**Kick-off: 1/14 radio-controlled hydraulic mining shovel**

Collectors and show crews who run 1/14 mining trucks want a loading machine that really digs. We will build them a radio-controlled mining excavator, front-shovel type, worked by oil hydraulics like the full-size machines. We expect to sell 60 a year. It is a premium product: looks and working functions come before cost, but no tooling that 60 machines can't carry.

What it must do:
- Lift 4.5 kg of sand in the bucket at full reach, over either side, without tipping.
- Reach 800 mm from the slewing axis and dig 250 mm below ground.
- Empty into a truck with sides 350 mm high.
- Move boom and stick together through their full travel in 6 s.
- Slew without end, one turn in 12 s at most.
- Drive at 5 m/min and climb a 20° van ramp.
- Lower its boarding ladder by radio to within 25 mm of the ground.

Limits:
- 70 kg at most, for two people to lift.
- 550 mm wide at most with the ladder up.

Power is the pack our customers already own: lithium polymer, 11.1 V, 8 Ah, 138 x 46 x 48 mm, with a T plug. It must change without tools and give 20 minutes of digging.

It works outdoors in damp sand and gravel, at 5 to 30 °C. The oil must stay below 80 °C. Control is by an ordinary 2.4 GHz transmitter. If the signal is lost, everything stops and the load stays up.

Owners service it themselves with hand tools, so drives and hydraulics must be reachable without cutting or unsoldering anything structural.

Processes, materials and suppliers are open.

The designer's answer:

**What the load asks of the boom**

I start at the bucket. A boom of 383 mm between pins, a stick of 286 mm and a bucket 257 mm from pin to tooth tips reach 930 mm from the slewing axis and 320 mm below ground. For the weights I allow 8 kg for the boom with the cylinders of boom, stick and bucket, 2 kg for the stick and 7 kg for the bucket. With 4.5 kg of sand that makes 21.5 kg, centred about 0.57 m from the axis at full reach. About the boom's foot, 45 mm ahead of the axis, this is 21.5 x 9.81 x 0.525 = 111 N m.

Two boom cylinders of 20 mm bore have 628 mm² between them, so 4 MPa gives 2,510 N. Their lever about the foot is 98 mm at full reach and falls to 75 mm with the boom right up, so the torque is 246 N m and 188 N m. A 12 mm bore would give only 89 N m at full reach, too little for the load. A 16 mm bore lifts the load but leaves 47 N m for digging instead of 135. I take 20 mm and use it for the stick too. At the 5 MPa relief pressure each 12 mm rod carries 1,570 N. Even if I treat the whole extended cylinder, 349 mm between pins, as a plain 12 mm rod, it buckles only at about 16 kN.

For emptying, a one-piece bucket would tip the sand out over its teeth, up to 257 mm ahead of the pin. I split the bucket instead: a back wall on the stick, and a front with the floor, hinged at the top, that swings open by 75°. The load then falls close to the wall. Two 10 mm cylinders hide in the wall and pull to open. With the boom right up and the stick right out, the bucket's pin is 743 mm up, so at least 480 mm stays free below.

The bucket's cylinders run from the boom's head to the back wall. When the stick moves with the bucket's valve shut, it forces their rods in or out. Each therefore has a cross-port relief valve, and a shock valve in the house takes or returns the oil that the rods displace.

**Flow, heat and the valves**

Boom and stick cylinders together take 75 + 88 = 163 cm³ for a full stroke. One gear pump of 0.2 cm³ gives about 1.1 l/min and needs 8.9 s. Two need 4.4 s, so there are two, one above the other in the right rear bay. Digging uses about half their flow: 1.1 l/min at 4 MPa is roughly 75 W. If all of it heats the oil, the 2 W/K cooler holds the rise to 37 K, before the pumps' own losses.

Five functions need five valves. I use rotary spools side by side in one brass block, each turned by a standard servo through an Oldham coupling, which keeps side load off the spool. The spools stand 23 mm apart because the servos are 20 mm wide. Both ports are shut within 14° of the middle, so a servo needn't centre perfectly. The boom's lines also pass a counterbalance valve.

On the boom the oil runs in 3 mm copper pipes, and hoses take over at the joints. A splitter on the boom's back shares two lines between the boom's cylinders.

**Tracks that climb**

On the ramp, 70.5 kg needs 237 N, and I add 98 N for rolling in sand. At a sprocket radius of 41 mm that is 6.9 N m a side. A brushless gearmotor of 576:1 gives 10 N m, and 24 r/min unloaded. With 13 teeth of 19.6 mm pitch this makes 6.1 m/min. Half the ratio would double the speed but leave about 5 N m, too little for the ramp.

The gearbox is 42 mm across, and the side frame has only 32 mm between its plates. So the gearmotor lies across the machine, inside a fixed spindle on the sprocket's axis. A steel drum turns round the spindle on two thin 45 x 55 x 6 bearings and carries the sprocket. A cover with a hexagon socket leads the torque into the drum. With the cover off, the gearmotor's screws lie open. The price is a motor housing that hangs 23 mm above the ground between the tracks.

A spring pushes each idler forward with 15 mm x 41 N/mm = 615 N, and lets it give by 4 mm for a stone.

**Slewing without end**

A crossed roller bearing of 140 mm bore takes the tilting load and leaves the middle free for a slip ring. Its six ways of 15 A feed the two three-phase travel motors, and two thin ones feed their brakes. The slewing gearmotor stands on the deck and drives a 17-tooth pinion in a 119-tooth internal ring. That gives 28 N m at the house and, unloaded, a turn in 10 s.

At a peak of 55 N m the pinion is pushed aside with about 980 N, and the gearbox allows 350 N across its shaft. A hanger under the deck therefore carries the shaft's end in a bush below the pinion. The gearbox then sees about a third, 310 N.

**Making sixty**

At this volume I avoid dies. Frames, deck, bucket, panels and catwalks are laser-cut sheet and plate, folded and welded: stainless for the undercarriage's frame, the panels and the thin trim, painted mild steel for the deck and bucket. Boom and stick are each two aluminium halves milled hollow, mostly to a 5 mm skin, and a cheek is screwed over each side of the boom's head. A welded sheet boom would pull its pin bores out of line and need reaming afterwards. In the milled halves the bores and the dowel seats are cut in one set-up. Deep pockets need a stout cutter, so their corners have a radius of 8.5 mm. Cylinders, pins and hubs are turned.

Only the track shoes repeat enough for tooling. At 104 a machine they come to 6,240 a year, so they are investment-cast.

Bearings, chain, pumps, gearmotors, servos, relief valves, fittings and electronics are bought, except for a small board of our own for lamps, screen and travel brakes.

**Pack, wiring and access**

The pack lies between stops 144 mm apart, strapped to a guide, behind a door held by magnets and located by two pegs. Plug and main switch are behind the same door. A 60 A main fuse feeds a fused branch for each drive. The metal house would screen the receiver, so two antenna leads run up to the cab's panes.

Assembly goes upward: welded frame, rollers and drives, tracks, slewing ring, deck, machinery. The boom, stick and bucket are built on the bench and pinned on, then joined up by hoses. Panels, cab and catwalks go on last with screws, so they also come off first for service.

**Check against the brief**

- 4.5 kg lifted at full reach: met, 246 N m against 111.
- No tipping over the side: to be tested. About the track's middle line the attachment and sand pull with 88 N m. Frame and house, about 43 kg, hold 64, and the rearward place of the machinery and an aluminium counterweight adds about 30. The 6 N m left over would be too little, and a counterweight all of steel would add about 11 kg and break the mass limit. So only its lower part, up to 200 mm above the ground, is steel: 5 kg more, 0.45 m behind that line, hold another 22 N m and leave 28.
- Reach and depth: met, 930 and 320 mm against 800 and 250.
- Truck side of 350 mm: met, 480 mm.
- Boom and stick in 6 s: 4.4 s by calculation, to be tested under load.
- Slewing: endless turning is met. A turn takes 10 s unloaded, so 12 s under load is to be tested.
- Travel: 6.1 m/min unloaded, so 5 m/min under load is to be tested. The ramp is met in torque; grip and holding still are to be tested. The gearing alone could let the machine creep, so each travel motor has a spring-applied brake at its end. Its 0.03 N m hold 17 N m at the sprocket, against 4.8 on the ramp.
- Ladder: met, its foot stops 18 mm above ground, against 25.
- Mass: 66 kg by calculation, against 70. Some weights are estimates, so the first machine has to be weighed, oil included.
- Width: met, 470 mm from folded handrail to opposite hub, against 550.
- Pack and tool-free change: met, the 138 mm pack passes an opening 144 mm wide, and door, strap and plug come undone by hand.
- 20 minutes: to be tested. With pumps about 59% efficient, digging draws some 125 W, and 80% of 89 Wh lasts about half an hour.
- Oil below 80 °C: not shown. It comes to about 67 °C on a 30 °C day without the pumps' losses, but to 92 °C if all 125 W heat it. Their share is to be worked out and tested; above 100 W in all, the cooler must grow.
- Start at 5 °C: open until the pumps' flow with cold oil is worked out.
- Loss of signal: the receiver's failsafe stops the motors, lets the travel brakes shut and centres the valves; slow sinking is to be tested. If the supply itself failed, the servos alone couldn't centre. The counterbalance valve would still hold the boom, but stick and bucket could sink and the bucket's front could drop the sand. A small backup battery beside the receiver therefore feeds receiver and servos for another minute, so that every valve still shuts when the levers are let go.
- Hand-tool service: met, but the slewing gearmotor's screws lie under the deck, so the house has to be lifted off to change it. A travel gearmotor's plug is wider than the hole for its leads, so it has to be unsoldered from them to change that motor.
- 2.4 GHz control: met if the transmitter has eleven channels and can mix the pumps with the valves; range is to be tested.
- Damp sand and gravel: to be tested. Each cylinder has a wiper for its rod, but the bucket's paint will wear through to mild steel. The plates that the sand rubs, sides and back wall included, must become stainless, or the buyer be asked whether rust there will do.
- Cost: not costed. The shoes' casting tools are still to be priced against 60 machines.

Two more weak spots remain. At far reach the machine tips before the boom's cylinders stall. I accept that, since a boom pressure low enough to prevent it would also take most of the digging force close in. Pressed down on its teeth with more than about 100 N, the bucket's front is forced open through the shock valve. Its cylinders need a larger bore, unless the buyer, not yet asked, finds 100 N enough. A third has its remedy drawn: a single inner frame plate would work at about its yield where it necks down ahead of the sprocket. A welded doubler as thick as the plate runs from there to under the motor housing and at least halves the stress, and that place still gets a load test first.

design.py (build123d, millimetres) builds the pieces and their assembly, and ends with product, the parts list, where each made piece names the folder of its shop programs. Part 1 of 7:

FILE: design.py
"""Radio-controlled hydraulic mining shovel, 1/14. The slew axis is z, the bucket points to -x and the cab stands at -y."""
from collections import defaultdict, namedtuple
from contextlib import contextmanager
from functools import cache
from math import acos, atan2, cos, degrees, dist, hypot, pi, radians, sin, sqrt, tan

from build123d import *


def polar(radius, angle, centre=(0, 0)):
    return centre[0] + radius * cos(radians(angle)), centre[1] + radius * sin(radians(angle))


def bolt_circle(radius, count, start=0, centre=(0, 0)):
    return [polar(radius, start + 360 * k / count, centre) for k in range(count)]


# Fasteners
PITCH = {1.6: 0.35, 2: 0.4, 2.5: 0.45, 3: 0.5, 4: 0.7, 5: 0.8, 6: 1, 8: 1.25}
CLEAR = {1.6: 1.8, 2: 2.4, 2.5: 2.9, 3: 3.4, 4: 4.5, 5: 5.5}
HEAD_D = {1.6: 3, 2: 3.8, 2.5: 4.5, 3: 5.5, 4: 7, 5: 8.5}  # ISO 4762
KEY_AF = {1.6: 1.5, 2: 1.5, 2.5: 2, 3: 2.5, 4: 3, 5: 4}
SINK_D = 6.72  # ISO 10642 M3
PRESS, SLIP, BUSH_PRESS = 0.015, 0.04, 0.04  # interference and play of bearing seats, and the oversize of wrapped bushes, on the diameter
MAGNET_D, MAGNET_HIGH, MAGNET_HOLE = 6, 3, 6.1
DOWEL_D, DOWEL_LENGTH, SHORT_DOWEL, PEG_D = 5, 16, 12, 2  # ISO 2338; the dowels stand in reamed holes
DOWEL_SLOT, DOWEL_FLOAT = DOWEL_D + SLIP, 0.5  # the width of the slot that takes a pair's second dowel, and its room each way along it
DOWEL_SEAT, SHORT_DOWEL_SEAT = DOWEL_LENGTH / 2 + 2, SHORT_DOWEL / 2 + 0.5  # depths
SIDES = (-1, 1)  # left, right
LEFT, RIGHT, FORE, AFT, UP, DOWN = (0, -1, 0), (0, 1, 0), (-1, 0, 0), (1, 0, 0), (0, 0, 1), (0, 0, -1)
CUT = Mode.SUBTRACT

# Tracks
GAUGE, WHEELBASE, SHOE_WIDTH, WHEEL_Z = 302, 379, 53.5, 53
LINK_PITCH, LINKS, SPROCKET_TEETH = 19.6, 52, 13
CHAIN_R = LINK_PITCH / 2 / sin(pi / SPROCKET_TEETH)
IDLER_X, SPROCKET_X = -WHEELBASE / 2, WHEELBASE / 2
RAIL_R, RAIL_IN, RAIL_MID, RAIL_OUT = 5, 4, 7, 10  # the rails' height from the pin, and their steps across
BUSH_D, IDLER_TREAD, SHOE_SCREWS = 7, CHAIN_R - RAIL_R - 1.25, [(0, -7), (0, 7)]
SHOE_IN, SHOE_OUT, GROUSER = 6, 8.5, 12  # from the pin line
GROUSER_XS = (5.5, -5.5)
ROLLER_XS, ROLLER_D, ROLLER_AXLE_D = [33.6 * k for k in range(-4, 5)], 20, 4
ROLLER_Z = WHEEL_Z - CHAIN_R + RAIL_R + ROLLER_D / 2 + 0.05
CARRIER_XS, CARRIER_Z, CARRIER_D = (-79, 89), 106.3, 16

# Side frames, across from the track's middle
FRAME_FRONT, FRAME_REAR, FRAME_LOW, FRAME_HIGH = -206, 148, 36, 86
FRAME_HALF, FRAME_WALL, FRAME_FLANGE, FRAME_SOLE = 19, 3, 21.5, 4
FRAME_UNDER, FRAME_TOP = FRAME_LOW - FRAME_SOLE, FRAME_HIGH + FRAME_WALL
IDLER_GAP_END, SPRING_SEAT_X = -149, -70
SPRING_D, SPRING_WIRE, SPRING_COILS, SPRING_PEG = 22, 4, 11, 13  # 41 N/mm
SPRING_PRELOAD, RECOIL = 15, 4  # 615 N on the idler, against 595 N when the track slips in reverse; it gives way by RECOIL for a stone
YOKE_BACK, YOKE_HIGH, IDLER_AXLE_D = -141, 10, 6
IDLER_AXLE_LENGTH, IDLER_AXLE_PLAY = 30, 0.02  # the load stands still on the bearings' inner rings, so the axle slides into them by hand
ROLLER_RAIL_Y, ROLLER_RAIL_SCREWS = 16, [-117.6, -50.4, 50.4, 117.6]
GUIDE_XS = (-100.8, 100.8)
HATCHES, PORTHOLES = [(-128, 27, 17), (-50, 29, 20)], (-179, -91)  # x, length and height; x
PANEL_Z = 54.5

# Travel drives, outward from the track's middle
GEARBOX_D, GEARBOX_LENGTH, GEARBOX_SCREW_R, GEARBOX_PILOT = 42, 54, 17.5, 25
MOTOR_D, MOTOR_LENGTH, BRAKE_LENGTH = 28, 21, 25  # only the travel motors have a brake
TRAVEL_FACE, TRAVEL_SHAFT, TRAVEL_HEX = 18, 14, 12  # the hexagon's flats bear 90 MPa at the peak torque
HUB_BORE, HUB_SEAT, HUB_WIDTH, HUB_BEARING_YS = 45, 55, 6, (-6.5, 15)  # bearing 6709
HUB_END, RETAINER_D, RETAINER_THICK = HUB_BEARING_YS[1] + HUB_WIDTH, 48, 2
SPINDLE_END, SNAP_GROOVE, SNAP_THICK = HUB_END + 0.1, 56.4, 1.5  # snap ring SB55
DRUM_D, DRUM_BACK, DRUM_END, DRUM_MOUTH, SPROCKET_D, SPROCKET_WIDTH = 59, -10, 27.5, 49, 88, 6
DRIVE_HUB, DRIVE_END, HUB_CAP_D, HUB_CAP_SEAT, SCALLOP_DEPTH = SPINDLE_END + RETAINER_THICK + 0.5, 33, 40, 32.5, 3
SCALLOPS = bolt_circle(27, 12, 15)
DRIVE_SCREWS = SCALLOPS[::2]
SPINDLE_SCREWS, SPROCKET_SCREWS = bolt_circle(25.7, 6, 30), bolt_circle(32, 12)
GEARBOX_SCREWS = bolt_circle(GEARBOX_SCREW_R, 4, 45)
HOUSING_D, HOUSING_DEPTH = 60, 63

# Centre frame
BELLY_Z, CENTRE_TOP, CENTRE_PLATE, CENTRE_HALF = 62.4, 114, 4, 101
CENTRE_FLAT, CENTRE_EDGE, WAIST_Y, WAIST_HALF = 104, GAUGE / 2 - FRAME_HALF, 100, 36
TOP_FOLD = [(CENTRE_FLAT, CENTRE_TOP - CENTRE_PLATE), (CENTRE_EDGE - 3, FRAME_TOP + 1)]
BELLY_FOLD = [(CENTRE_FLAT, BELLY_Z + CENTRE_PLATE), (CENTRE_EDGE - 0.5, 49)]
BELLY_COVER_D, BELLY_SCREWS = 110, bolt_circle(50, 8, 22.5)
LEAD_HOLE, TRAVEL_LEADS = 8, [(s * 82, 76) for s in SIDES]
MOTOR_PLUG_R, MOTOR_PLUG = 68, 11  # where each travel motor's plug lies behind the belly cover, and its length
FRAME_EYES = [(x, y) for x in (-82, 82) for y in (-89, 89)]

# Slewing ring
SLEW_MODULE, PINION_TEETH, RING_TEETH, PINION_WIDTH, BACKLASH = 1, 17, 119, 12, 0.1
SLEW_SHAFT, SHAFT_FLATS, PINION_BUSH, HANGER_WIDTH = 10, 8, 6, 15  # the shaft's end, as thick as its flats, runs in a bush under the pinion
PINION_X = SLEW_MODULE * (RING_TEETH - PINION_TEETH) / 2
SLEW_BORE, SLEW_SEAT, SLEW_WIDTH, SLEW_BEARING_Z = 140, 156, 8, 135  # crossed roller bearing RA14008
SLEW_BEARING_TOP, TEETH_Z = SLEW_BEARING_Z + SLEW_WIDTH, 130
OUTER_RING_D, OUTER_RING_Z, PAD_D, PAD_Z, DECK_Z, DECK_TOP = 186, 132, 202, 140, 152, 157
RING_SCREWS, DECK_SCREWS, RING_STUDS = bolt_circle(66, 12, 15), bolt_circle(84, 8, 22.5), bolt_circle(89.5, 40, 4.5)
DECK_DOWELS, SLEW_NIP = bolt_circle(84, 2), 0.2  # the dowels set the gears' centre distance; the nip is what the screws clamp the bearing's outer ring by
SLIP_D, GROMMET_D, SLIP_SCREWS = 22, 16, bolt_circle(17.5, 3, 60)

# Deck and house
DECK_HALF, DECK_REAR, DECK_NOSE, LEFT_FRONT, RIGHT_FRONT, BAY_Y = 152, 272, -128, -134, -108, 67
CHEEK_Y, CHEEK_THICK, SHEET = 57.3, 6, 1.2
EDGE_Z, SKIRT_TOP = (DECK_Z + DECK_TOP) / 2, 178
HOUSE_FRONT, BULKHEAD, SHOULDER_Z, ROOF_Z, ROOF_HALF, FLANGE_Y = 50, 4, 247, 281, 131, 114
ROOF_SCREWS = [(x, s * 120) for x in (HOUSE_FRONT + BULKHEAD / 2, DECK_REAR - BULKHEAD / 2) for s in SIDES]
LEFT_SCREWS, RIGHT_SCREWS, SKIRT_SCREWS, BOX_SCREWS = (20, 90, 170, 260), (60, 160, 260), (-115, -60, -5), (-95, -30, 40)
WEIGHT_LOW, WEIGHT_SPLIT, WEIGHT_SCREWS = 138, 200, [(y, z) for y in (-125, 125) for z in (175, 235)]  # steel below the split, aluminium above
WEIGHT_REAR = [(153.2, 306), (100, 325), (40, 334)]  # corners of its plan, as y and x
COWL_FRONT, COWL_REAR, COWL_FOOT, COWL_HALF, COWL_TOP = 160, 266, 123, 112, 309
FILTERS, FILTER_TOP = [(190, y) for y in (20, 50, 80)], 352.9
EXTINGUISHERS, EXHAUSTS, TAIL_LAMP = [(298, y) for y in (7, 38, 98)], [(286, y) for y in (68, 120)], (294, -124)
EXHAUST_D, EXHAUST_WALL, EXHAUST_BEND = 10, 1, 20
HATCH_X, HATCH_Z, HATCH_MAGNETS = (178, 256), (172, 240), [(x, z) for x in (172, 262) for z in (177, 235)]
LATCHES, PANEL_HINGES = [(147, 232), (225, 226), (208, 184)], [(119, z) for z in (215, 239)]
BOX_PROFILE = [(RIGHT_FRONT, DECK_Z), (RIGHT_FRONT - 7, SKIRT_TOP), (-99, 225), (-62, 225), (-44, 264), (HOUSE_FRONT - 0.5, 264)]
BAY_OPENING, BAY_MAGNETS = [(-101, DECK_TOP), (43, DECK_TOP), (43, 246), (-36, 246), (-53, 211.5), (-97, 211.5), (-101, 207)], [(-106.5, 180), (-85, 217.5), (-20, 254), (30, 254)]
BAY_PEGS, HATCH_PEGS, FINGER_TAB = [(-68, 217), (5, 254)], [(172, 206), (262, 206)], (24, 8)  # the pegs keep the covers from sliding; the tab's width and reach
BAY_DOOR = [(-107, 156.5), (48, 156.5), (48, 261), (-42, 261), (-60, 222), (-97, 222), (-113, SKIRT_TOP)]  # stands on the heads of the hood's screws
DECK_LAMPS = [(LEFT_FRONT - SHEET, -134), (RIGHT_FRONT, 128)]

TANK_X, TANK_Y, TANK_Z, TANK_WALL, LID_THICK = (HOUSE_FRONT + BULKHEAD, 124), (-112, -24), (200, 283), 5, 12
LID_Z = TANK_Z[1] + 0.85  # on the squeezed gasket
TANK_SCREWS, TANK_PORTS = [(y, 272) for y in (-100, -68, -36)], [(y, 212) for y in (-95, -68, -41)]
TANK_CAVITY = (TANK_X[0] + 9, TANK_X[1] - 8, TANK_Y[0] + TANK_WALL, TANK_Y[1] - TANK_WALL)
LID_SCREWS = [(x, y) for x in (TANK_X[0] + 6, TANK_X[1] - 4) for y in (TANK_Y[0] + 4, TANK_Y[1] - 4)]
LID_COVERS, SIGHT_GLASS, LID_BEACON, TANK_DRAIN = [(91, -88), (91, -48)], (90, 250), (88, 4.5), (-54, 230)
PROBE_LEAD, TAIL_LEAD = (TANK_X[1] + 2.5, LID_COVERS[1][1]), (DECK_REAR + 8, -92, 250)  # by a notch in the roof and a bore in the counterweight, so that the roof lifts off free
PUMP_X, PUMP_Y, PUMP_ZS, PUMP_SCREWS = 212, 118, (186, 232), [(u, v) for u in (-18.5, 18.5) for v in (-18.5, 18.5)]
PUMP_BRANCH, PUMP_FOOT_SCREWS = (206, 54), [(PUMP_X + 16, PUMP_Y + s * 25) for s in SIDES]
VALVE_X, VALVE_LENGTH, VALVE_Y, VALVE_Z, VALVE_HIGH = 180, 36, (-114, 28), 208, 22
SPOOL_YS, SPOOL_D, SPOOL_FLAT, GALLERY_OFF = [-89 + 23 * k for k in range(5)], 10, 3.5, 9
SPOOL_STUB, STUB_FLAT, STUB_LENGTH = 6, 2.5, 6
COUPLING_Z, COUPLING_D, COUPLING_LENGTH, COUPLING_SCREWS = VALVE_LENGTH / 2 + 2.2, 16, 18, (3, 16)  # along the spool
VALVE_POSTS, GAUGE_Y, RELIEF_Y, SPOOL_END, SPOOL_CAP = [(VALVE_X, VALVE_Y[0] + 10), (VALVE_X, VALVE_Y[1] - 10)], -77.5, -54.5, -16.5, 3.2
LINE_VALVES, LINE_VALVE_SCREWS = {"Balance valve": (140, 16), "Ladder limiter": (140, -50)}, [(-10, 0), (10, 0)]
SHOCK_AT, SHOCK_HIGH, SHOCK_TIERS, LINE_PITCH = (140, -17), 25, (6.5, 18.5), 11  # the clam's lines run through its lower tier, the bucket's through the upper
COOLER_AT, COOLER_SCREWS = (94, 250), [(-20, 6), (20, 6)]
SERVO_X, SERVO_EARS, SERVO_FOOT_SCREWS = 230, [(u, v) for u in (-34.85, 14.65) for v in (-5, 5)], [(244, VALVE_Y[0] + 5), (244, VALVE_Y[1] - 5)]
BATTERY, BATTERY_AT, GUIDE_SCREWS = (138, 46, 48), (-29, 127), [(-51, 95.5), (-7, 95.5)]
BATTERY_PLAY, BATTERY_PAD, STRAP_WIDTH, STRAP = 3, 2, 20, 1.2  # play at each end; the strap takes up a swollen pack
CONTROLLERS = [(88, y) for y in (50, 78, 106, 135)] + [(95, -132)]
BOARD_AT, BOARD_SIZE, BOARD_HOLES, BOARD_HIGH = (140, 62), (40, 60), [(u, v) for u in (-16, 16) for v in (-26, 26)], 8
SWITCH_AT, PLUG_AT, FUSE_AT, REGULATOR_AT, RECEIVER_AT = (108, 234), (136, 222), (138, 122), (256, 54), (SERVO_X + 18, -43)
BACKUP_AT = (SERVO_X + 16, -84)

# Attachment. Each link has its pivot at the origin; the angles are those of the pose as drawn. The teeth reach 930 out, 1000 up and 320 down.
FOOT, BOOM_LENGTH, BOOM_ANGLE, BOOM_RANGE = (-45, 240), 383, 36, [-39, 34]
STICK_LENGTH, STICK_ANGLE, STICK_RANGE = 286, 9, [-1, 77]
BUCKET_ANGLE, BUCKET_RANGE, CLAM_RANGE = -44, [-90, 28], [0, 75]
BOOM = Pos(FOOT[0], 0, FOOT[1]) * Rot(0, BOOM_ANGLE, 0)
STICK = Pos((BOOM * Pos(-BOOM_LENGTH, 0, 0)).position) * Rot(0, STICK_ANGLE, 0)
BUCKET = Pos((STICK * Pos(0, 0, -STICK_LENGTH)).position) * Rot(0, BUCKET_ANGLE, 0)
MAIN_PIN, RAM_PIN, SMALL_PIN, CLAM_PIN, PIN_PLAY = 12, 8, 4, 6, 0.04
RAM_Y, CROWD_Y, EYE_WIDTH, SLOT_WIDTH, LUG = 42, 14, 11.6, 12, 5
SLOT_IN, SLOT_OUT = RAM_Y - SLOT_WIDTH / 2, RAM_Y + SLOT_WIDTH / 2
CROWD_LUG_IN, CROWD_LUG_OUT, CROWD_BASE_OUT = CROWD_Y + SLOT_WIDTH / 2, 27, 33
HOIST_FOOT = (-115, 170)
KEEPER_OFF, KEEPER_SCREWS = 1.2, [(0, -3.5), (0, 3.5)]  # its screws' distance from the pin's rim
CAP_D, CAP_THICK, CAP_SCREWS, SMALL_CAP_SCREWS = 18, 1.5, bolt_circle(6.8, 4, 45), bolt_circle(3.9, 2)

# Boom
BOOM_HALF, BOOM_SKIN, HEAD = 57, 5, (-BOOM_LENGTH, 0)  # two hollow halves, and a cheek screwed over each fork
HOIST_EYE, TILT_EYE, CROWD_EYE = (-292, 4), (-329, 2), (-133, -5)
BOOM_KNEE, BOOM_APEX, APEX_R, BOOM_BROW = (-96, 81), (-345, 128), 90, (-390, 34)
BOOM_OUTLINE = [(-362, 15, 9), (-110, 15, 60), (22, -31, 21), (22, 13, 21), (*BOOM_KNEE, 150), (*BOOM_APEX, APEX_R), BOOM_BROW]
BOOM_POCKETS = [[(-266, 21), (-108, 21), (-30, -5), (-24, 32), (-98, 75, 140), (-266, 106)], [(-356, 22), (-274, 22), (-274, 107), (-337, 118, 60), (-378, 38)]]
BOOM_BOLTS, BOSS_D, POCKET_R, CORNER_R = [(-28, 10), (-110, 23), (-110, 76), (-190, 23), (-200, 91), (-270, 62), (-352, 84)], 14, 8.5, 6.5
CHEEK_SCREWS, CHEEK_WALL = [(-362, 42), (-338, 32), (-314, 42), (-291, 32)], 7
BOOM_DOWELS, CHEEK_DOWELS = [(0, -14), (-270, 90)], [(-351, 30), (-301, 42)]  # their seats are cut in one set-up with the pins' bores
CHEEK_RIBS, CHEEK_BOSS = [[(-372, 17), (-286, 21)], [(-307, 20), (-306, 1)], [(-286, 21), (-284.5, 9)]], [(-369, 17, 1.2), (-364, 9, 2.5), (-357, 17.5, 1.2)]
EDGE_WIDE, EDGE_HIGH = 2, 0.6  # the edges of the plates of the boom's back and the stick's front, which stand proud of the flanks
BOOM_GREASE, BOOM_CLIPS, CLIP_EAR = [(-209, 17), (-207, 84), (-199, 92), (-150, 84)], [(0, 0.5), (0, 0.92)], 4
BOOM_LAMP, BOOM_EYE_RUN, LIFT_EYE_Y, BRANCH_Y = (-225, 63), 2, 40, 16
BACK_START = 35  # from the knee up the boom's back to the first pipe comb

# Pipes; runs are measured up the boom's back, heights off it
THIN_HOSE, HOSE, MAIN_HOSE, GREASE = (3, "black rubber"), (4, "black rubber"), (6, "black rubber"), (1.6, "black plastic")  # the grease lines are dummies
PIPE_D, PIPE_BORE, PIPE_BEND, PIPE_HIGH, PIPE_PITCH, PIPE_SIDE = 3, 2, 6, 4, 7, BOOM_HALF + 4
COMB_RUNS, COMB_SCREW_Y, CLAM_PIPE_Y, TILT_PIPE_Y, CROWD_PIPE_Y, PIPE_START = (3, 120), 11, 19, 26, 44, -14
SPLITTER_RUN, SPLITTER_LENGTH, SPLITTER_HIGHS, SPLITTER_OUT, SPLITTER_EAR = 14, 20, (9, 15.5), 2.4, 12
HOIST_CROSSING, CROWD_CROSSING, TILT_CROSSING = 48, 30, 128  # runs; the last is an angle round the apex
CLAMP_EAR, CLAMP_SEAT, HOIST_CLAMP_DROP, TILT_CLAMP_DROP = 11, BOOM_HALF + EDGE_HIGH, 50, 30
BRANCH_HIGHS = {"Hose branch": 3.5, "Pump branch": 5.5}
STICK_PIPE = [(-2, -24), (-30, -26), (-53, -57), (-42, -92), (-27, -102)]
STICK_CLAMPS, STICK_CLAMP_SCREWS = [(0, 0.55), (2, 0.7)], (CLAMP_EAR, CLAMP_EAR + 6)  # which straight, and how far along it

# Stick
STICK_HALF, CROWD_PIN = SLOT_OUT - 0.2, (17, -117)  # two hollow halves
STICK_BROW, STICK_TOE, FORK_START = (-88, -84), (-34, -255), -250
STICK_OUTLINE = [(19, 53, 18.5), (*STICK_BROW, 100), (*STICK_TOE, 10), (-8, -299, 12.5), (14, -299, 12.5), (9, -262, 30), (-3, -150, 200), (19, -8, 19)]
STICK_POCKET = [(-41, -33), (-80, -86, 90), (-30, -242), (0, -242), (-9, -150, 200), (5, -33)]
STICK_MOUTH, MOUTH_HALF = [(-70, -25), (-17, -25, 6.5), (-17, 30), (-70, 30)], 32
STICK_GREASE, STICK_CLIPS, STICK_BLANKS = [(-1, -186), (-20, -192), (-24, -198), (-11, -238)], [(2, 0.35), (2, 0.85)], [(9, (-1, -43)), (6, (-69, -95))]
STICK_BOLTS, STICK_DOWELS = [(-2, -33), (-69, -104), (-6, -92), (-47, -185), (-15, -241)], [(6, -17), (-36, -220)]

# Bucket; z runs up the back wall, and the clam lies toward -x
BUCKET_HALF, BUCKET_SIDE, BUCKET_SKIN, WALL_FACE = 113, 3, 2, -46
BUCKET_IN = BUCKET_HALF - BUCKET_SIDE
TILT_PIN, CLAM_HINGE, CLAM_LEVER, CLAM_ANCHOR = (0, -65), (-56, 17), (-27, 28), (-28, -86)
WALL_FRONT = [(WALL_FACE, -131), (WALL_FACE, 58), (-25, 69)]
WALL_REAR = [(-25.5, 66), (-16, 20), (-16, -108), (-30, -130), (WALL_FACE + BUCKET_SKIN, -130)]
RIB_Y, CLAM_RAM_Y, ARM_IN, ARM_OUT = 80, 92.8, 96, 104
COVER_SCREWS, WALL_OPENING = (8, -45, -98), (-25, 25, -29, 7)
TEE_ZS, TEE_EAR, TEE_HIGH, TEE_ARM, TEE_STEM = (-17, -5), 7.5, 3.5, 12, 17  # both lie in the opening, with their ears away from each other
FLOOR_CENTRE, FLOOR_R, FLOOR_SWEEP, LIP_LENGTH, LIP_LOW, LIP_HIGH = (-47, 42), 172, 52, 58, -1, 4
LIP = Pos(polar(FLOOR_R, 270 - FLOOR_SWEEP, FLOOR_CENTRE)[0], 0, polar(FLOOR_R, 270 - FLOOR_SWEEP, FLOOR_CENTRE)[1]) * Rot(0, FLOOR_SWEEP, 0)  # -x runs to the teeth
TOOTH_YS, LIP_SHROUD_YS, TOOTH_SCREWS = [50.5 * k for k in range(-2, 3)], [50.5 * (k + 0.5) for k in range(-2, 2)], (-30, -46)
CORNER_SCREWS, SHROUD_AT, SHROUD_SCREWS = [(-40, 17), (-33, 7)], (-166, -3), [(-14, -7), (14, -7)]
WEAR_STRIP, WALL_HOLES = 1.5, [(s * 100, z) for s in SIDES for z in (-70, -86, -102)]
SPILL_HALF, SPILL_ROOT, SPILL_TIP = 64, (-43, 59.6), (-36, 101)

# Cylinders
Size = namedtuple("Size", "bore outside rod pin eye_r eye_width body bottom gland socket head piston cord stud port eye_length pitch")
LARGE = Size(20, 24, 12, RAM_PIN + 2, 9, EYE_WIDTH, 10.5, 22, 27, 10, 14, 9, 2, 8, 4, 16, 1)
MEDIUM = LARGE._replace(bore=16, outside=20, rod=10, body=22, bottom=33.5, gland=23)
SMALL = Size(10, 13, 6, SMALL_PIN + 0.1, 4.5, 6, 5.5, 13.5, 15.5, 8, 10, 6, 1, 4, 3, 9, 0.75)
Ram = namedtuple("Ram", "name family size shut stroke packing pressure", defaults=[(4, 5)])  # MPa: working, and at the relief valve
HOIST, CROWD = Ram("Boom", "Large", LARGE, 229, 120, 3), Ram("Stick", "Large", LARGE, 200.5, 139.5, 0)
TILT, CLAM_RAM = Ram("Bucket", "Bucket", MEDIUM, 232, 158, 0, (3, 3.5)), Ram("Small", "Small", SMALL, 77, 38, 0)
LADDER_RAM = CLAM_RAM._replace(shut=98, packing=21, pressure=(1.2, 1.5))  # the same cylinder, with a long link for its eye
GLAND_CORD, GLAND_GROOVE, NOSE_STEP, NOSE = 1, 1.3, 0.7, 3.5  # the seal in the gland's groove lies on the tube's plain nose, squeezed by a fifth, and seals with the gland up to a turn back
PORT_FLAT, LOCK_RING = 1, 4  # each port lies in a milled flat, as deep as the banjo's sealing ring is thick
WIPER_LIP, WIPER_WIDE, WIPER_DEEP = 0.6, 1.3, 1.2
ELBOW_HIGH, ELBOW_TAIL, GUARD_OFF, GUARD_LENGTH, FEED_LENGTH, RISER_LENGTH, BAND_Z, FEED_BAND_Z = 3.5, 13, 20, 170, 112, 131, 113, 64

# Riser and cab
RISER_REAR, RISER_TOP, CAB_FLOOR = 8, 267, 268.5
CAB_LEFT, CAB_RIGHT, CAB_FRONT, CAB_REAR, CAB_TOP, CAB_SHEET, GLASS = -141, -69, -121, 19, 408, 1, 1
CAB_Y = (CAB_LEFT + CAB_RIGHT) / 2
CAB_BACK = [(CAB_REAR, CAB_FLOOR), (CAB_REAR, 350), (7, CAB_TOP), (CAB_FRONT, CAB_TOP)]
CAB_SCREWS = [(x, y) for x in (CAB_FRONT + 8, -4) for y in (CAB_LEFT + 7, CAB_RIGHT - 7)]
DOOR_FRONT, DOOR_REAR, DOOR_LOW, DOOR_HIGH, DOOR_HINGES = -108, -42, 274, 400, (292, 333, 381)
SILL, SILL_SLOPE = (-83, 292), 22.5  # a point on the slanting edge of the side windows, and its angle
CANOPY_Z, CANOPY_X = 414, (-123, -4)
CANOPY_FEET = [(x, y) for x in (-108, -45, -16) for y in (CAB_LEFT + 4, CAB_RIGHT - 4)]
CANOPY_SCREWS = [(x, CAB_Y + s * y) for x in (-104, -60, -28) for s in SIDES for y in (16, 24)]
CAB_LAMPS, CAB_BEACON = [(-127, CAB_LEFT), (-127, CAB_RIGHT), (-6, CAB_LEFT - 6), (12, CAB_RIGHT - 4)], (1, CAB_Y)
GUARD_FINS, GUARD_RODS = [CAB_Y + 5.6 * k for k in range(-5, 6)], [(-132, 397), (-132.4, 391), (-132.4, 288), (-132, 281)]
GUARD_WIRE, HOOP_WIRE, HOOP_BEND = 1.5, 2.5, 5
RISER_LEAD, CAB_LEAD, ROOF_LEAD = (-100, 172), (-14, CAB_Y), (-10, CAB_Y + 12)
ANTENNA, SIDE_ANTENNA, COAX = (40, 8, 0.5), (-30, 360), 1.13  # the house is metal all round, so the receiver's two antennas stick inside the cab's panes
SEAT_SCREWS, RISER_SCREWS, DOOR_MAGNETS = [(-45, CAB_Y + s * 12) for s in SIDES], [(-102, -73), (-90, -73)], [(DOOR_FRONT + 0.5, z) for z in (283, 390)]
HANDLE_WIRE, HANDLE_OFF, HANDLE_BEND = 1.5, 4.5, 2
DOOR_HANDLE, CAB_HANDRAIL = [(DOOR_FRONT + 2.7, z) for z in (316, 346)], [(CAB_FRONT + 5, z) for z in (296, 388)]  # where their legs stand
GUTTER, PILLAR_HOLES = [(x, CAB_TOP - 2.7) for x in (DOOR_FRONT + 2, -14)], [(3, 398), (14, 348)]
RISER_SEAMS, RISER_HOLES, SKIRT_NOTCHES = (201, 244), [(y, 181) for y in (-136, -73)], (-121, -10)

# Catwalks; a path runs along the inside of its kick plate
KICK, RAIL, RAIL_BAR, RAIL_CORNER, POST_CLAMP_PITCH, POST_CLAMP_HIGH = 2, 2, 2.6, 5, 7, 4
UPPER_FLOOR, UPPER_KICK, UPPER_RAILS = 262, (257, 278), (306, 339)
LOWER_FLOOR, LOWER_KICK, LOWER_RAILS = 163, (160, 184), (208, 243)
WALL_Y = -DECK_HALF - SHEET
UPPER_PATH = [(-136, WALL_Y - 1), (-136, -176), (-100, -226), (34, -226)]
FRONT_PATH = [(12, WALL_Y - 1), (12, -170), (24, -196), (101.5, -196)]
REAR_PATH = [(148.5, -196), (268, -196), (290, -184)]
UPPER_POSTS, END_POSTS = [(0, 6), (1, 7.5), (2, 9), (2, 58)], [(2, 69), (2, 128)]  # which straight, and how far along it
FRONT_POSTS, REAR_POSTS = [(0, 6), (1, 7.5), (2, 30), (2, 63)], [(0, 14), (0, 42), (0, 70), (0, 100)]
BRACKET_XS, BRACKET_SCREWS, HOOP_XS, HOOP_Y = (-112, -62, -8), [(7, 247), (7, 254)], (23, 44), -140
BOX_Y, BOX_CORNERS = -165, [(-134, UPPER_FLOOR + SHEET), (-134, 295), (-111, 295), (-111, UPPER_FLOOR + SHEET)]
STAIR_YS, STAIR_TOP, STAIR_FOOT, STAIR_RAIL_Z = (-160, -191), (45, UPPER_FLOOR), (66, LOWER_FLOOR + SHEET), 300

# Ladder, as y and z in its folded pose
LADDER_X, LADDER_HALF, PLATE, GAP = 125, 20.7, 2, 0.3
LADDER_PIVOT, LADDER_KNEE, LADDER_FOOT, LADDER_SWING = (-200, 160), (-236, 257), (-233, 161), 112
LADDER_LEVER = polar(LADDER_RAM.stroke / 2 / sin(radians(LADDER_SWING / 2)), 90 - LADDER_SWING / 2, LADDER_PIVOT)  # the cylinder's ends stop it, up and down
HANDRAIL_PIVOT, LADDER_ANCHOR = (-181, 245), (LADDER_LEVER[0] + LADDER_RAM.shut, LADDER_LEVER[1])
HANDRAIL_JOINT = tuple(a + b - c for a, b, c in zip(HANDRAIL_PIVOT, LADDER_KNEE, LADDER_PIVOT))
TIE_FOOT, TIE_HEAD, LADDER_NOTCH = (-199, 142.2), (-234.5, 243), -184
PIVOT_D, PIVOT_HOLE, LEVER_X = 3, 3.1, LADDER_X + LADDER_HALF - PLATE - LUG / 2
LADDER_RAM_X = LEVER_X - LUG / 2 - 0.2 - SMALL.eye_width / 2


# ---------------------------------------------------------------- Sketches and features

def plan(z=0):
    """A plane seen from above: sketches are (x, y), and grow toward +z."""
    return Plane.XY.offset(z)


def side(y=0):
    """A plane seen from the left: sketches are (x, z), and grow toward -y."""
    return Plane.XZ.offset(-y)


def across(x=0):
    """A plane seen from behind: sketches are (y, z), and grow toward +x."""
    return Plane.YZ.offset(x)


def mirrored(points):
    """An outline from its half on the side of the positive first coordinate."""
    return [*points, *((-p[0], *p[1:]) for p in reversed(points))]


def rounded_path(points, radii, closed):
    """The edges through the points, each corner rounded by its radius."""
    points, runs = [Vector(p) for p in points], []
    for k, (p, r) in enumerate(zip(points, radii)):
        if not r or not closed and k in (0, len(points) - 1):
            runs.append((p, None, p))
            continue
        a, b = (points[k - 1] - p).normalized(), (points[(k + 1) % len(points)] - p).normalized()
        half = acos(a.dot(b)) / 2
        runs.append((p + a * (r / tan(half)), p + (a + b).normalized() * (r / sin(half) - r), p + b * (r / tan(half))))
    edges = []
    for k, (start, middle, end) in enumerate(runs):
        if middle is not None:
            edges.append(Edge.make_three_point_arc(start, middle, end))
        onward = runs[(k + 1) % len(runs)][0]
        if (closed or k < len(runs) - 1) and (onward - end).length > 1e-6:
            edges.append(Edge.make_line(end, onward))
    return edges


def outline(points, plane=Plane.XY, radius=0):
    """A face through corners (u, v) or (u, v, radius)."""
    if sum(a[0] * b[1] - b[0] * a[1] for a, b in zip(points, [*points[1:], points[0]])) < 0:
        points = points[::-1]
    return plane * Face(Wire(rounded_path([p[:2] for p in points], [p[2] if len(p) > 2 else radius for p in points], True)))


def window(u0, u1, v0, v1, plane=Plane.XY, radius=0):
    return outline([(u0, v0), (u1, v0), (u1, v1), (u0, v1)], plane, radius)


def discs(d, centres, plane=Plane.XY):
    return [plane * Pos(*c) * Face(Wire.make_circle(d / 2)) for c in centres]


def belt_ways(circles):
    """The angle at which a belt leaves each of the circles (u, v, radius), listed anticlockwise."""
    return [degrees(atan2(b[1] - a[1], b[0] - a[0]) - acos((a[2] - b[2]) / dist(a[:2], b[:2]))) for a, b in zip(circles, [*circles[1:], circles[0]])]


def hull(circles, plane=Plane.XY):
    """The face inside a belt round the circles."""
    ways, edges = belt_ways(circles), []
    for k, c in enumerate(circles):
        start, end, onward = ways[k - 1], ways[k], circles[(k + 1) % len(circles)]
        if c[2]:
            edges.append(Edge.make_three_point_arc(*(polar(c[2], start + (end - start) % 360 * f, c) for f in (0, 0.5, 1))))
        edges.append(Edge.make_line(polar(c[2], end, c), polar(onward[2], end, onward)))
    return plane * Face(Wire(edges))


def bar(a, b, width, plane=Plane.XY):
    """A strip with round ends from a to b."""
    return hull([(*a, width / 2), (*b, width / 2)], plane)


def folded(points, thickness, plane=Plane.XY, radius=None):
    """The section of a folded sheet: one skin runs through the points, and the metal lies to the left of it."""
    points, radius = [Vector(p) for p in points], radius or thickness
    ways = [(b - a).normalized() for a, b in zip(points, points[1:])]
    normals = [Vector(-w.Y, w.X) for w in (ways[0], *ways, ways[-1])]
    other = [p + (m + n) * (thickness / (1 + m.dot(n))) for p, m, n in zip(points, normals, normals[1:])]
    lefts = [a.cross(b).Z > 0 for a, b in zip(ways, ways[1:])]
    skin = [(p.X, p.Y, r) for p, r in zip(points, [0, *(radius + thickness * t for t in lefts), 0])]
    back = [(p.X, p.Y, r) for p, r in zip(other, [0, *(radius + thickness * (not t) for t in lefts), 0])]
    return outline(skin + back[::-1], plane)


def slab(faces, thickness, mode=Mode.ADD):
    """Extrudes equally to both sides of the sketch."""
    extrude(faces, thickness / 2, both=True, mode=mode)


def block(x0, x1, y0, y1, z0, z1, radius=0, mode=Mode.ADD):
    extrude(window(x0, x1, y0, y1, plan(z0), radius), z1 - z0, mode=mode)


def turned(profile, mode=Mode.ADD, at=Location()):
    """Revolves corners (radius, z) about z."""
    revolve(at * outline(profile, Plane.XZ), Axis.Z.located(at), mode=mode)


def drill(d, centres, plane=Plane.XY, depth=None):
    """Holes into the face that the plane looks out of; without a depth, right through."""
    if depth:
        extrude(discs(d, centres, plane), -depth, mode=CUT)
    else:
        slab(discs(d, centres, plane), 1400, CUT)


def tap(d, centres, plane, depth):
    """Blind tapped holes, with the core drilled two pitches deeper."""
    drill(d, centres, plane, depth)
    drill(d - PITCH[d], centres, plane, depth + 2 * PITCH[d])


def facing(point, way, x_dir=None):
    """The plane at a point that looks along a way."""
    way = Vector(way).normalized()
    x_dir = Vector(x_dir or (RIGHT if abs(way.X) > 0.9 else AFT))
    return Plane(point, x_dir - way * x_dir.dot(way), way)


def blended(face, radius):
    """Rounds a sketch's inside corners; with a negative radius its outside corners, as in a milled pocket."""
    for distance in (radius, -radius):
        face = offset(face, distance, mode=Mode.PRIVATE)
    return face.faces()


def bent(points, d, radius, bore=0):
    """Sweeps a wire or tube through the points; a fourth number is that corner's own radius."""
    radii, points = [p[3] if len(p) > 3 else radius for p in points], [p[:3] for p in points]
    path = Wire(rounded_path(points, radii, False))
    section = Face(Wire.make_circle(d / 2), [Wire.make_circle(bore / 2)] if bore else [])
    sweep(facing(points[0], Vector(points[1]) - Vector(points[0])) * section, path)


def other_hand(piece):
    """The mirror image of a piece, for the other side of the machine."""
    with BuildPart() as twin:
        add(piece)
        mirror(about=Plane.XZ, mode=Mode.REPLACE)
    return twin.part


def sleeve(bore, outside, length, edge=0):
    """A plain ring from z = 0, with its outer edges broken."""
    r, R = bore / 2, outside / 2
    with BuildPart() as ring:
        turned([(r, 0), (R - edge, 0), (R, edge), (R, length - edge), (R - edge, length), (r, length)] if edge else [(r, 0), (R, 0), (R, length), (r, length)])
    return ring.part


# ---------------------------------------------------------------- Standard parts

def make_screw(d, length):
    r, head, tip = d / 2, HEAD_D[d] / 2, 0.12 * d
    with BuildPart() as screw:
        turned([(0, -length), (r - tip, -length), (r, tip - length), (r, 0), (head, 0), (head, 0.9 * d), (head - 0.1 * d, d), (0, d)])
        extrude(outline(bolt_circle(KEY_AF[d] / sqrt(3), 6), plan(d)), -0.55 * d, mode=CUT)
    return screw.part


def make_countersunk_screw(d, length):
    r, head, tip = d / 2, SINK_D / 2, 0.1 * d
    with BuildPart() as screw:
        turned([(0, -length), (r - tip, -length), (r, tip - length), (r, r - head), (head, 0), (0, 0)])
        extrude(outline(bolt_circle(2 / sqrt(3), 6)), -1.3, mode=CUT)
    return screw.part


def make_tapping_screw():
    with BuildPart() as screw:
        turned([(0, -6.5), (0.2, -6.5), (1.1, -4.74), (1.1, 0), (2.1, 0), (2.1, 1.06), (1.4, 1.83), (0, 1.83)])
    return screw.part


def nut(d, flats, height):
    with BuildPart() as hexagon:
        extrude(outline(bolt_circle(flats / sqrt(3), 6)), height)
        drill(d, [(0, 0)])
    return hexagon.part


def grommet(bore, hole, wall):
    """Snaps into a wall that lies below z = 0"""
    r = hole / 2
    with BuildPart() as ring:
        turned([(bore / 2, -wall - 2), (r, -wall - 2), (r + 0.7, -wall), (r, -wall), (r, 0), (r + 2, 0), (r + 2, 2), (bore / 2, 2)])
    return ring.part


def o_ring(bore, cord):
    with BuildPart() as ring:
        Torus((bore + cord) / 2, cord / 2)
    return ring.part


def make_magnet():
    return sleeve(0, MAGNET_D, MAGNET_HIGH, 0.2)


def make_dowel():
    return sleeve(0, DOWEL_D, DOWEL_LENGTH, 0.5)


def make_short_dowel():
    return sleeve(0, DOWEL_D, SHORT_DOWEL, 0.5)


def make_cover_peg():
    return sleeve(0, PEG_D, 5, 0.3)


def make_bolt_plug():
    return sleeve(0, 8.05, 5, 0.2)


def make_set_screw(d, length):
    r, tip = d / 2, 0.12 * d
    with BuildPart() as screw:
        turned([(0, -length), (r - tip, -length), (r, tip - length), (r, 0), (0, 0)])
        extrude(outline(bolt_circle(r / sqrt(3), 6)), -r, mode=CUT)
    return screw.part


# ---------------------------------------------------------------- Tracks

@cache
def track_pins():
    """The pins of one track, round sprocket, carrier rollers and idler, with the slack of the top run found so that the chain closes."""
    def lay(lift):
        r = CARRIER_D / 2 + RAIL_R + 0.05
        wheels = [(SPROCKET_X, WHEEL_Z, CHAIN_R), (CARRIER_XS[1], CARRIER_Z + lift, r), (CARRIER_XS[0], CARRIER_Z + lift, r), (IDLER_X, WHEEL_Z, CHAIN_R)]
        ways = belt_ways(wheels)
        line = [polar(w[2], ways[k - 1] + (ways[k] - ways[k - 1]) % 360 * i / 120, w) for k, w in enumerate(wheels) for i in range(121)] * 2
        pins, k = [line[0]], 0
        for _ in range(LINKS):
            while dist(line[k + 1], pins[-1]) < LINK_PITCH:
                k += 1
            way, off = (Vector(line[k + 1]) - Vector(line[k])).normalized(), Vector(pins[-1]) - Vector(line[k])
            run = off.dot(way) + sqrt(LINK_PITCH ** 2 - off.cross(way).Z ** 2)
            line[k] = (line[k][0] + way.X * run, line[k][1] + way.Y * run)
            pins.append(line[k])
        return pins

    low, high = -6, 10
    for _ in range(24):
        middle = (low + high) / 2
        low, high = (middle, high) if lay(middle)[-1][0] > SPROCKET_X else (low, middle)
    return lay(low)[:-1]


def shoe_planes():
    """The face of each link that its shoe is screwed to; it looks outward, with x along the chain."""
    pins = [Vector(x, 0, z) for x, z in track_pins()]
    return [facing((a + b) / 2, (b - a).cross(Vector(LEFT)), b - a).offset(SHOE_IN) for a, b in zip(pins, [*pins[1:], pins[0]])]


def make_track_chain():
    """Offset links with tapped seats for the shoes, bushes and pins, as one closed chain."""
    pin = LINK_PITCH / 2
    with BuildPart() as link:
        for s in SIDES:
            for end, y0, y1 in ((-1, RAIL_MID + 0.2, RAIL_OUT), (1, RAIL_IN, RAIL_MID - 0.2)):
                tip = end * (pin + RAIL_R)
                slab(outline([(0, -SHOE_IN - RAIL_R), (0, RAIL_R - SHOE_IN), (tip, RAIL_R - SHOE_IN, RAIL_R), (tip, -SHOE_IN - RAIL_R, RAIL_R)], side(s * (y0 + y1) / 2)), y1 - y0)
            block(-3.5, 3.5, *sorted((s * RAIL_IN, s * RAIL_OUT)), -SHOE_IN - RAIL_R, 0)
        slab(discs(BUSH_D, [(pin, -SHOE_IN)], side()), 2 * RAIL_OUT + 1)
        drill(2, SHOE_SCREWS, plan(), 5)
    with BuildPart() as chain:
        add([link.part.moved(seat.location) for seat in shoe_planes()])
    return chain.part


def make_track_shoe():
    """Lies on its link at z = 0, with two grousers."""
    end, top, tip = LINK_PITCH / 2 - 0.3, SHOE_OUT - SHOE_IN, GROUSER - SHOE_IN
    grousers = [p for x in GROUSER_XS for p in ((x + 2, top, 0.8), (x + 1.1, tip), (x - 1.1, tip), (x - 2, top, 0.8))]
    with BuildPart() as shoe:
        slab(outline([(-end, 0), (end, 0), (end, top), *grousers, (-end, top)], side()), SHOE_WIDTH)
        drill(CLEAR[2], SHOE_SCREWS)
        drill(3, [(0, 0)])  # lets the soil out
    return shoe.part


def make_bottom_roller():
    r, flange, half = ROLLER_D / 2, ROLLER_D / 2 + 1.5, RAIL_OUT + 2.7
    rim = [(ROLLER_AXLE_D / 2 + 0.05, half), (flange - 0.5, half), (flange, half - 0.5), (flange, RAIL_OUT + 0.6), (r, RAIL_OUT + 0.6)]
    with BuildPart() as roller:
        turned([*rim, *((x, -z) for x, z in reversed(rim))])
    return roller.part


def make_roller_axle():
    return sleeve(0, ROLLER_AXLE_D, 32, 0.4)


def make_carrier_axle():
    return sleeve(0, ROLLER_AXLE_D, 35, 0.4)


def make_roller_rail():
    """The row of black bearing blocks under one edge of a side frame; its blind holes, toward -y, shut the axles in."""
    under, end = FRAME_UNDER - 3, ROLLER_XS[-1] + 9
    lobes = [p for x in ROLLER_XS for p in ((x - 6, under, 1), (x - 6, ROLLER_Z - 6, 5), (x + 6, ROLLER_Z - 6, 5), (x + 6, under, 1))]
    with BuildPart() as rail:
        slab(outline([(-end, FRAME_UNDER), (-end, under), *lobes, (end, under), (end, FRAME_UNDER)], side()), 6)
        drill(ROLLER_AXLE_D + 0.1, [(x, ROLLER_Z) for x in ROLLER_XS], side(-3), 3.5)
        drill(CLEAR[2.5], [(x, 0) for x in ROLLER_RAIL_SCREWS])
    return rail.part


def make_carrier_roller():
    return sleeve(ROLLER_AXLE_D + 0.1, CARRIER_D, 2 * RAIL_OUT + 1.6, 0.5)


def make_carrier_cap():
    r = (ROLLER_AXLE_D + SLIP) / 2
    with BuildPart() as cap:
        turned([(r, 0), (6, 0), (6, 4.5), (4.5, 6), (r, 6)])
    return cap.part


def make_carrier_bracket():
    rise = CARRIER_Z - FRAME_TOP
    with BuildPart() as bracket:
        slab(outline(mirrored([(6.5, 0), (14, 0), (14, 2), (7, 9, 4), (6.5, rise + 5.5, 5)])[1:-1], side()), 4)
        slab(outline(mirrored([(7, 0), (4, 8.5, 4)]), side()), 4, CUT)
        drill(ROLLER_AXLE_D + SLIP, [(0, rise)], side())
    return bracket.part


def idler_profile():
    seat, rib = (15 - PRESS) / 2, CHAIN_R - BUSH_D / 2 - 0.2  # bearing 696
    half = [(6.5, 5), (seat, 5), (seat, RAIL_OUT), (IDLER_TREAD - 0.5, RAIL_OUT), (IDLER_TREAD, RAIL_OUT - 0.5), (IDLER_TREAD, RAIL_IN - 0.5), (rib, RAIL_IN - 0.5)]
    return [*half, *((r, -z) for r, z in reversed(half))]

def make_idler():
    """Dished on both sides between hub and rim."""
    with BuildPart() as idler:
        turned(idler_profile())
        for s in SIDES:
            turned([(12, s * RAIL_OUT), (12, s * 6), (IDLER_TREAD - 3, s * 6), (IDLER_TREAD - 3, s * RAIL_OUT)], CUT)
    return idler.part


def make_idler_bearing_inner():
    return sleeve(IDLER_AXLE_D, 8.8, 5)


def make_idler_bearing_outer():
    return sleeve(8.9, 15, 5, 0.2)


def make_idler_axle():
    return sleeve(0, IDLER_AXLE_D - IDLER_AXLE_PLAY, IDLER_AXLE_LENGTH, 0.5)


def make_idler_yoke():
    """About the idler's axle"""
    back, throat, out, gap = YOKE_BACK - IDLER_X, IDLER_GAP_END - IDLER_X, FRAME_HALF - FRAME_WALL - 0.2, RAIL_OUT + 0.3
    half = [(throat, gap, 2), (-16, gap), (-16, out, 1), (back, out, 1), (back, 4), (back + 14, 4, 2)]
    with BuildPart() as yoke:
        slab(outline([*half, *((p[0], -p[1], *p[2:]) for p in reversed(half))]), YOKE_HIGH)
        drill(IDLER_AXLE_D, [(0, 0)], side())
    return yoke.part


def make_idler_spring():
    return sleeve(SPRING_D - 2 * SPRING_WIRE, SPRING_D, SPRING_SEAT_X - YOKE_BACK)


def make_spring_peg():
    """Stands in the frame's bulkhead, and seats the spring's rear end"""
    return sleeve(0, SPRING_PEG - 0.2, FRAME_WALL + 12, 1)


# ---------------------------------------------------------------- Side frames

def frame_outline(rear):
    return [(FRAME_FRONT, FRAME_LOW), (rear, FRAME_LOW), (rear, FRAME_HIGH), (FRAME_FRONT + 6, FRAME_HIGH), (FRAME_FRONT, FRAME_HIGH - 14)]


def make_outer_frame_plate():
    with BuildPart() as plate:
        slab(outline(frame_outline(FRAME_REAR), side()), FRAME_WALL)
        drill(SPROCKET_D + 2, [(SPROCKET_X, WHEEL_Z)], side())
    return plate.part


def make_inner_frame_plate():
    axis = (SPROCKET_X, WHEEL_Z)
    with BuildPart() as plate:
        slab(outline(frame_outline(FRAME_REAR + 5), side()), FRAME_WALL)
        slab(hull([(FRAME_REAR + 4, FRAME_LOW, 0), (*axis, HOUSING_D / 2 + 3), (FRAME_REAR + 4, FRAME_HIGH, 0)], side()), FRAME_WALL)
        drill(GEARBOX_D + 1, [axis], side())
        drill(CLEAR[3], [(SPROCKET_X + u, WHEEL_Z + v) for u, v in SPINDLE_SCREWS], side())
    return plate.part


def make_frame_doubler():
    """Lies on the inner plate's inboard face, from the frame's box to under the motor housing."""
    axis = (SPROCKET_X, WHEEL_Z)
    with BuildPart() as doubler:
        slab(window(FRAME_REAR - 38, FRAME_REAR + 5, FRAME_LOW, FRAME_HIGH, side()), FRAME_WALL)
        slab(hull([(FRAME_REAR + 4, FRAME_LOW, 0), (*axis, HOUSING_D / 2 + 3), (FRAME_REAR + 4, FRAME_HIGH, 0)], side()), FRAME_WALL)
        drill(GEARBOX_D + 1, [axis], side())
        drill(CLEAR[3], [(SPROCKET_X + u, WHEEL_Z + v) for u, v in SPINDLE_SCREWS], side())
    return doubler.part


def make_frame_panel():
    """The raised sheet round the portholes and hatches."""
    edge = [(FRAME_FRONT + 3, FRAME_LOW + 3), (-33, FRAME_LOW + 3, 5), (-33, 68, 5), (-62, 68, 20), (-82, 77, 20), (FRAME_FRONT + 7, 77), (FRAME_FRONT + 3, 68)]
    with BuildPart() as panel:
        slab(outline(edge, side()), 1)
        drill(15, [(x, PANEL_Z) for x in PORTHOLES], side())
        slab([window(x - a / 2, x + a / 2, PANEL_Z - b / 2, PANEL_Z + b / 2, side(), 4) for x, a, b in HATCHES], 1, CUT)
    return panel.part


def make_frame_hatch():
    with BuildPart() as hatch:
        slab(window(-11.5, 11.5, -7, 7, side(), 2.5), 1.5)
        drill(1.5, [(u, v) for u in (-8.5, 8.5) for v in (-4, 4)], side())
    return hatch.part


def make_step_pad():
    with BuildPart() as pad:
        slab(window(-2.5, 2.5, -17, 17, side(), 1), 1.5)
        drill(1.5, [(0, v) for v in (-14, -10, 10, 14)], side())
    return pad.part


def make_frame_top():
    out = FRAME_HALF + 1.5
    with BuildPart() as plate:
        block(FRAME_FRONT + 6, FRAME_REAR + 3, -out, out, FRAME_HIGH, FRAME_TOP)
        block(FRAME_FRONT, IDLER_GAP_END, -RAIL_OUT - 3, RAIL_OUT + 3, FRAME_HIGH, FRAME_TOP, 3, CUT)
    return plate.part


def make_frame_sole():
    """Open over the rollers, but for a bridge between the last two."""
    inside, bridge = FRAME_HALF - FRAME_WALL, sum(ROLLER_XS[-2:]) / 2
    with BuildPart() as plate:
        block(FRAME_FRONT, FRAME_REAR, -FRAME_FLANGE, FRAME_FLANGE, FRAME_UNDER, FRAME_LOW)
        block(FRAME_FRONT, IDLER_GAP_END, -inside, inside, FRAME_UNDER, FRAME_LOW, mode=CUT)
        for start, end in ((IDLER_GAP_END, bridge - 4.5), (bridge + 4.5, SPROCKET_X)):
            block(start, end, -RAIL_OUT - 3, RAIL_OUT + 3, FRAME_UNDER, FRAME_LOW, mode=CUT)
        drill(2.5, [(x, s * ROLLER_RAIL_Y) for x in ROLLER_RAIL_SCREWS for s in SIDES])
    return plate.part


def make_frame_bulkhead():
    inside = FRAME_HALF - FRAME_WALL
    with BuildPart() as plate:
        extrude(window(-inside, inside, FRAME_LOW + 4, FRAME_HIGH, across()), FRAME_WALL)
        drill(SPRING_PEG, [(0, WHEEL_Z)], across())
    return plate.part


def make_idler_guide():
    """Guides the yoke, and shields the idler below the frame."""
    low, high, end = WHEEL_Z - YOKE_HIGH / 2 - 0.15, WHEEL_Z + YOKE_HIGH / 2 + 0.15, YOKE_BACK + RECOIL
    edge = [(FRAME_FRONT + 2, low), (FRAME_FRONT + 2, 28, 3), (-188, 14, 30), (IDLER_GAP_END - 8, 14, 12), (IDLER_GAP_END, 24), (IDLER_GAP_END, FRAME_LOW + 4),
            (end + 10, FRAME_LOW + 4), (end + 10, 72), (FRAME_FRONT + 2, 72), (FRAME_FRONT + 2, high), (end, high), (end, low)]
    with BuildPart() as guide:
        slab(outline(edge, side()), 2)
    return guide.part


def make_shield_rib():
    with BuildPart() as rib:
        slab(outline([(0, 0), (5.5, 0), (5.5, -2), (1.5, -15), (0, -15)], across()), 2)
    return rib.part


def make_track_guide():
    """Hangs from z = 0."""
    with BuildPart() as guide:
        slab(outline(mirrored([(12, 0), (20, 0), (20, -6, 2), (33, -14, 1), (32, -18, 1), (20, -18, 8), (12, -16, 8)])[1:-1], side()), 2)
        slab(outline(mirrored([(13, 0), (13, -5, 3), (7, -12, 4)]), side()), 2, CUT)
    return guide.part


def make_guide_rib():
    """The bow round a track guide's opening."""
    with BuildPart() as rib:
        slab(folded([(-13, 0), (-13, -5), (-7, -12), (7, -12), (13, -5), (13, 0)][::-1], 2.5, side(), 3), 1.5)
    return rib.part


# ---------------------------------------------------------------- Travel drives; z runs outward

def gearmotor_case(shaft, brake=0):
    """Planetary gearbox with its brushless motor and perhaps a brake, behind the mounting face z = 0."""
    end = GEARBOX_LENGTH + MOTOR_LENGTH + brake
    with BuildPart() as case:
        turned([(0, -4), (shaft / 2 + 0.05, -4), (shaft / 2 + 0.05, 2), (GEARBOX_PILOT / 2 - 0.02, 2), (GEARBOX_PILOT / 2 - 0.02, 0), (GEARBOX_D / 2, 0), (GEARBOX_D / 2, -GEARBOX_LENGTH),
                (MOTOR_D / 2, -GEARBOX_LENGTH), (MOTOR_D / 2, 2 - end), (MOTOR_D / 2 - 2, -end), (0, -end)])
        drill(3, GEARBOX_SCREWS, plan(), 7)
    return case.part


def make_travel_gearmotor():
    return gearmotor_case(TRAVEL_SHAFT, BRAKE_LENGTH)


def make_travel_shaft():
    with BuildPart() as shaft:
        extrude(discs(TRAVEL_SHAFT, [(0, 0)], plan(-3.9)), 6.9)
        extrude(outline(bolt_circle(TRAVEL_HEX / sqrt(3), 6)), HUB_CAP_SEAT - 0.3 - TRAVEL_FACE)
    return shaft.part


def make_spindle():
    """The drum's bearings slide onto it, and it holds the gearbox in its bore"""
    base, seat, bore = FRAME_WALL - FRAME_HALF, (HUB_BORE - SLIP / 2) / 2, GEARBOX_D / 2 + 0.1
    with BuildPart() as spindle:
        turned([(bore + 0.5, base), (HOUSING_D / 2, base), (HOUSING_D / 2, base + 4.5), (seat + 1.5, base + 4.5), (seat + 1.5, HUB_BEARING_YS[0]), (seat, HUB_BEARING_YS[0]),
                (seat, SPINDLE_END - 0.5), (seat - 0.5, SPINDLE_END), (GEARBOX_PILOT / 2, SPINDLE_END), (GEARBOX_PILOT / 2, TRAVEL_FACE), (bore, TRAVEL_FACE), (bore, base + 0.5)])
        drill(3, SPINDLE_SCREWS)
        drill(CLEAR[3], GEARBOX_SCREWS, plan(SPINDLE_END), SPINDLE_END - TRAVEL_FACE)
    return spindle.part


def make_hub_retainer():
    """Lies on the spindle's end under the gearbox's screws, and keeps the bearings on"""
    with BuildPart() as retainer:
        extrude(discs(RETAINER_D, [(0, 0)]), RETAINER_THICK)
        drill(TRAVEL_SHAFT + 2, [(0, 0)])
        with Locations(plan(RETAINER_THICK)), Locations(*GEARBOX_SCREWS):
            CounterSinkHole(CLEAR[3] / 2, SINK_D / 2, counter_sink_angle=90)
    return retainer.part


def make_hub_bearing_inner():
    return sleeve(HUB_BORE, 49.9, HUB_WIDTH)


def make_hub_bearing_outer():
    return sleeve(50, HUB_SEAT, HUB_WIDTH, 0.3)


def make_hub_spacer():
    """Between the bearings' outer rings"""
    return sleeve(HUB_SEAT - 3.5, HUB_SEAT - 0.2, HUB_BEARING_YS[1] - HUB_BEARING_YS[0] - HUB_WIDTH)


def make_hub_snap_ring():
    with BuildPart() as ring:
        add(sleeve(SNAP_GROOVE - 4.6, SNAP_GROOVE - 0.05, SNAP_THICK))
        block(0, SNAP_GROOVE, -5, 5, 0, SNAP_THICK, mode=CUT)
    return ring.part


def make_drive_drum():
    """Both bearings are pressed in from behind by their outer rings, and a snap ring shuts them in."""
    seat, flange, groove, mouth = (HUB_SEAT - PRESS) / 2, -SPROCKET_WIDTH / 2, HUB_BEARING_YS[0], DRUM_MOUTH / 2
    with BuildPart() as drum:
        turned([(seat + 0.5, DRUM_BACK), (34.4, DRUM_BACK), (34.4, flange), (DRUM_D / 2, flange), (DRUM_D / 2, DRUM_END), (mouth + 0.3, DRUM_END), (mouth, DRUM_END - 0.3), (mouth, HUB_END + 0.5),
                (seat - 1.5, HUB_END + 0.5), (seat - 1.5, HUB_END), (seat, HUB_END), (seat, groove), (SNAP_GROOVE / 2, groove), (SNAP_GROOVE / 2, groove - SNAP_THICK - 0.1),
                (seat, groove - SNAP_THICK - 0.1), (seat, DRUM_BACK + 0.5)])
        drill(2, SPROCKET_SCREWS)
        tap(2.5, DRIVE_SCREWS, plan(DRUM_END), 4.2)
    return drum.part


def drive_cover_profile():
    bore, r, spigot = TRAVEL_HEX / 2, DRUM_D / 2, (DRUM_MOUTH - SLIP) / 2
    return [(bore, DRIVE_HUB), (11, DRIVE_HUB), (11, DRUM_END - 1.5), (spigot - 0.3, DRUM_END - 1.5), (spigot, DRUM_END - 1.2), (spigot, DRUM_END), (r, DRUM_END), (r, DRIVE_END - 1), (r - 1, DRIVE_END),
            (HUB_CAP_D / 2 + 0.1, DRIVE_END), (HUB_CAP_D / 2 + 0.1, HUB_CAP_SEAT), (bore, HUB_CAP_SEAT)]


def drive_socket():
    """Fits the gearbox's hexagon shaft."""
    return outline(bolt_circle((TRAVEL_HEX + SLIP) / sqrt(3), 6))


def make_drive_cover():
    """Leads the torque from the shaft into the drum. With it off, the gearmotor's four screws lie open."""
    with BuildPart() as cover:
        turned(drive_cover_profile())
        extrude(drive_socket(), DRIVE_END, mode=CUT)
        drill(7, SCALLOPS, plan(DRIVE_END), SCALLOP_DEPTH)
        drill(CLEAR[2.5], DRIVE_SCREWS)
    return cover.part


def make_hub_cap():
    with BuildPart() as cap:
        extrude(discs(HUB_CAP_D, [(0, 0)]), 1.5)
    return cap.part
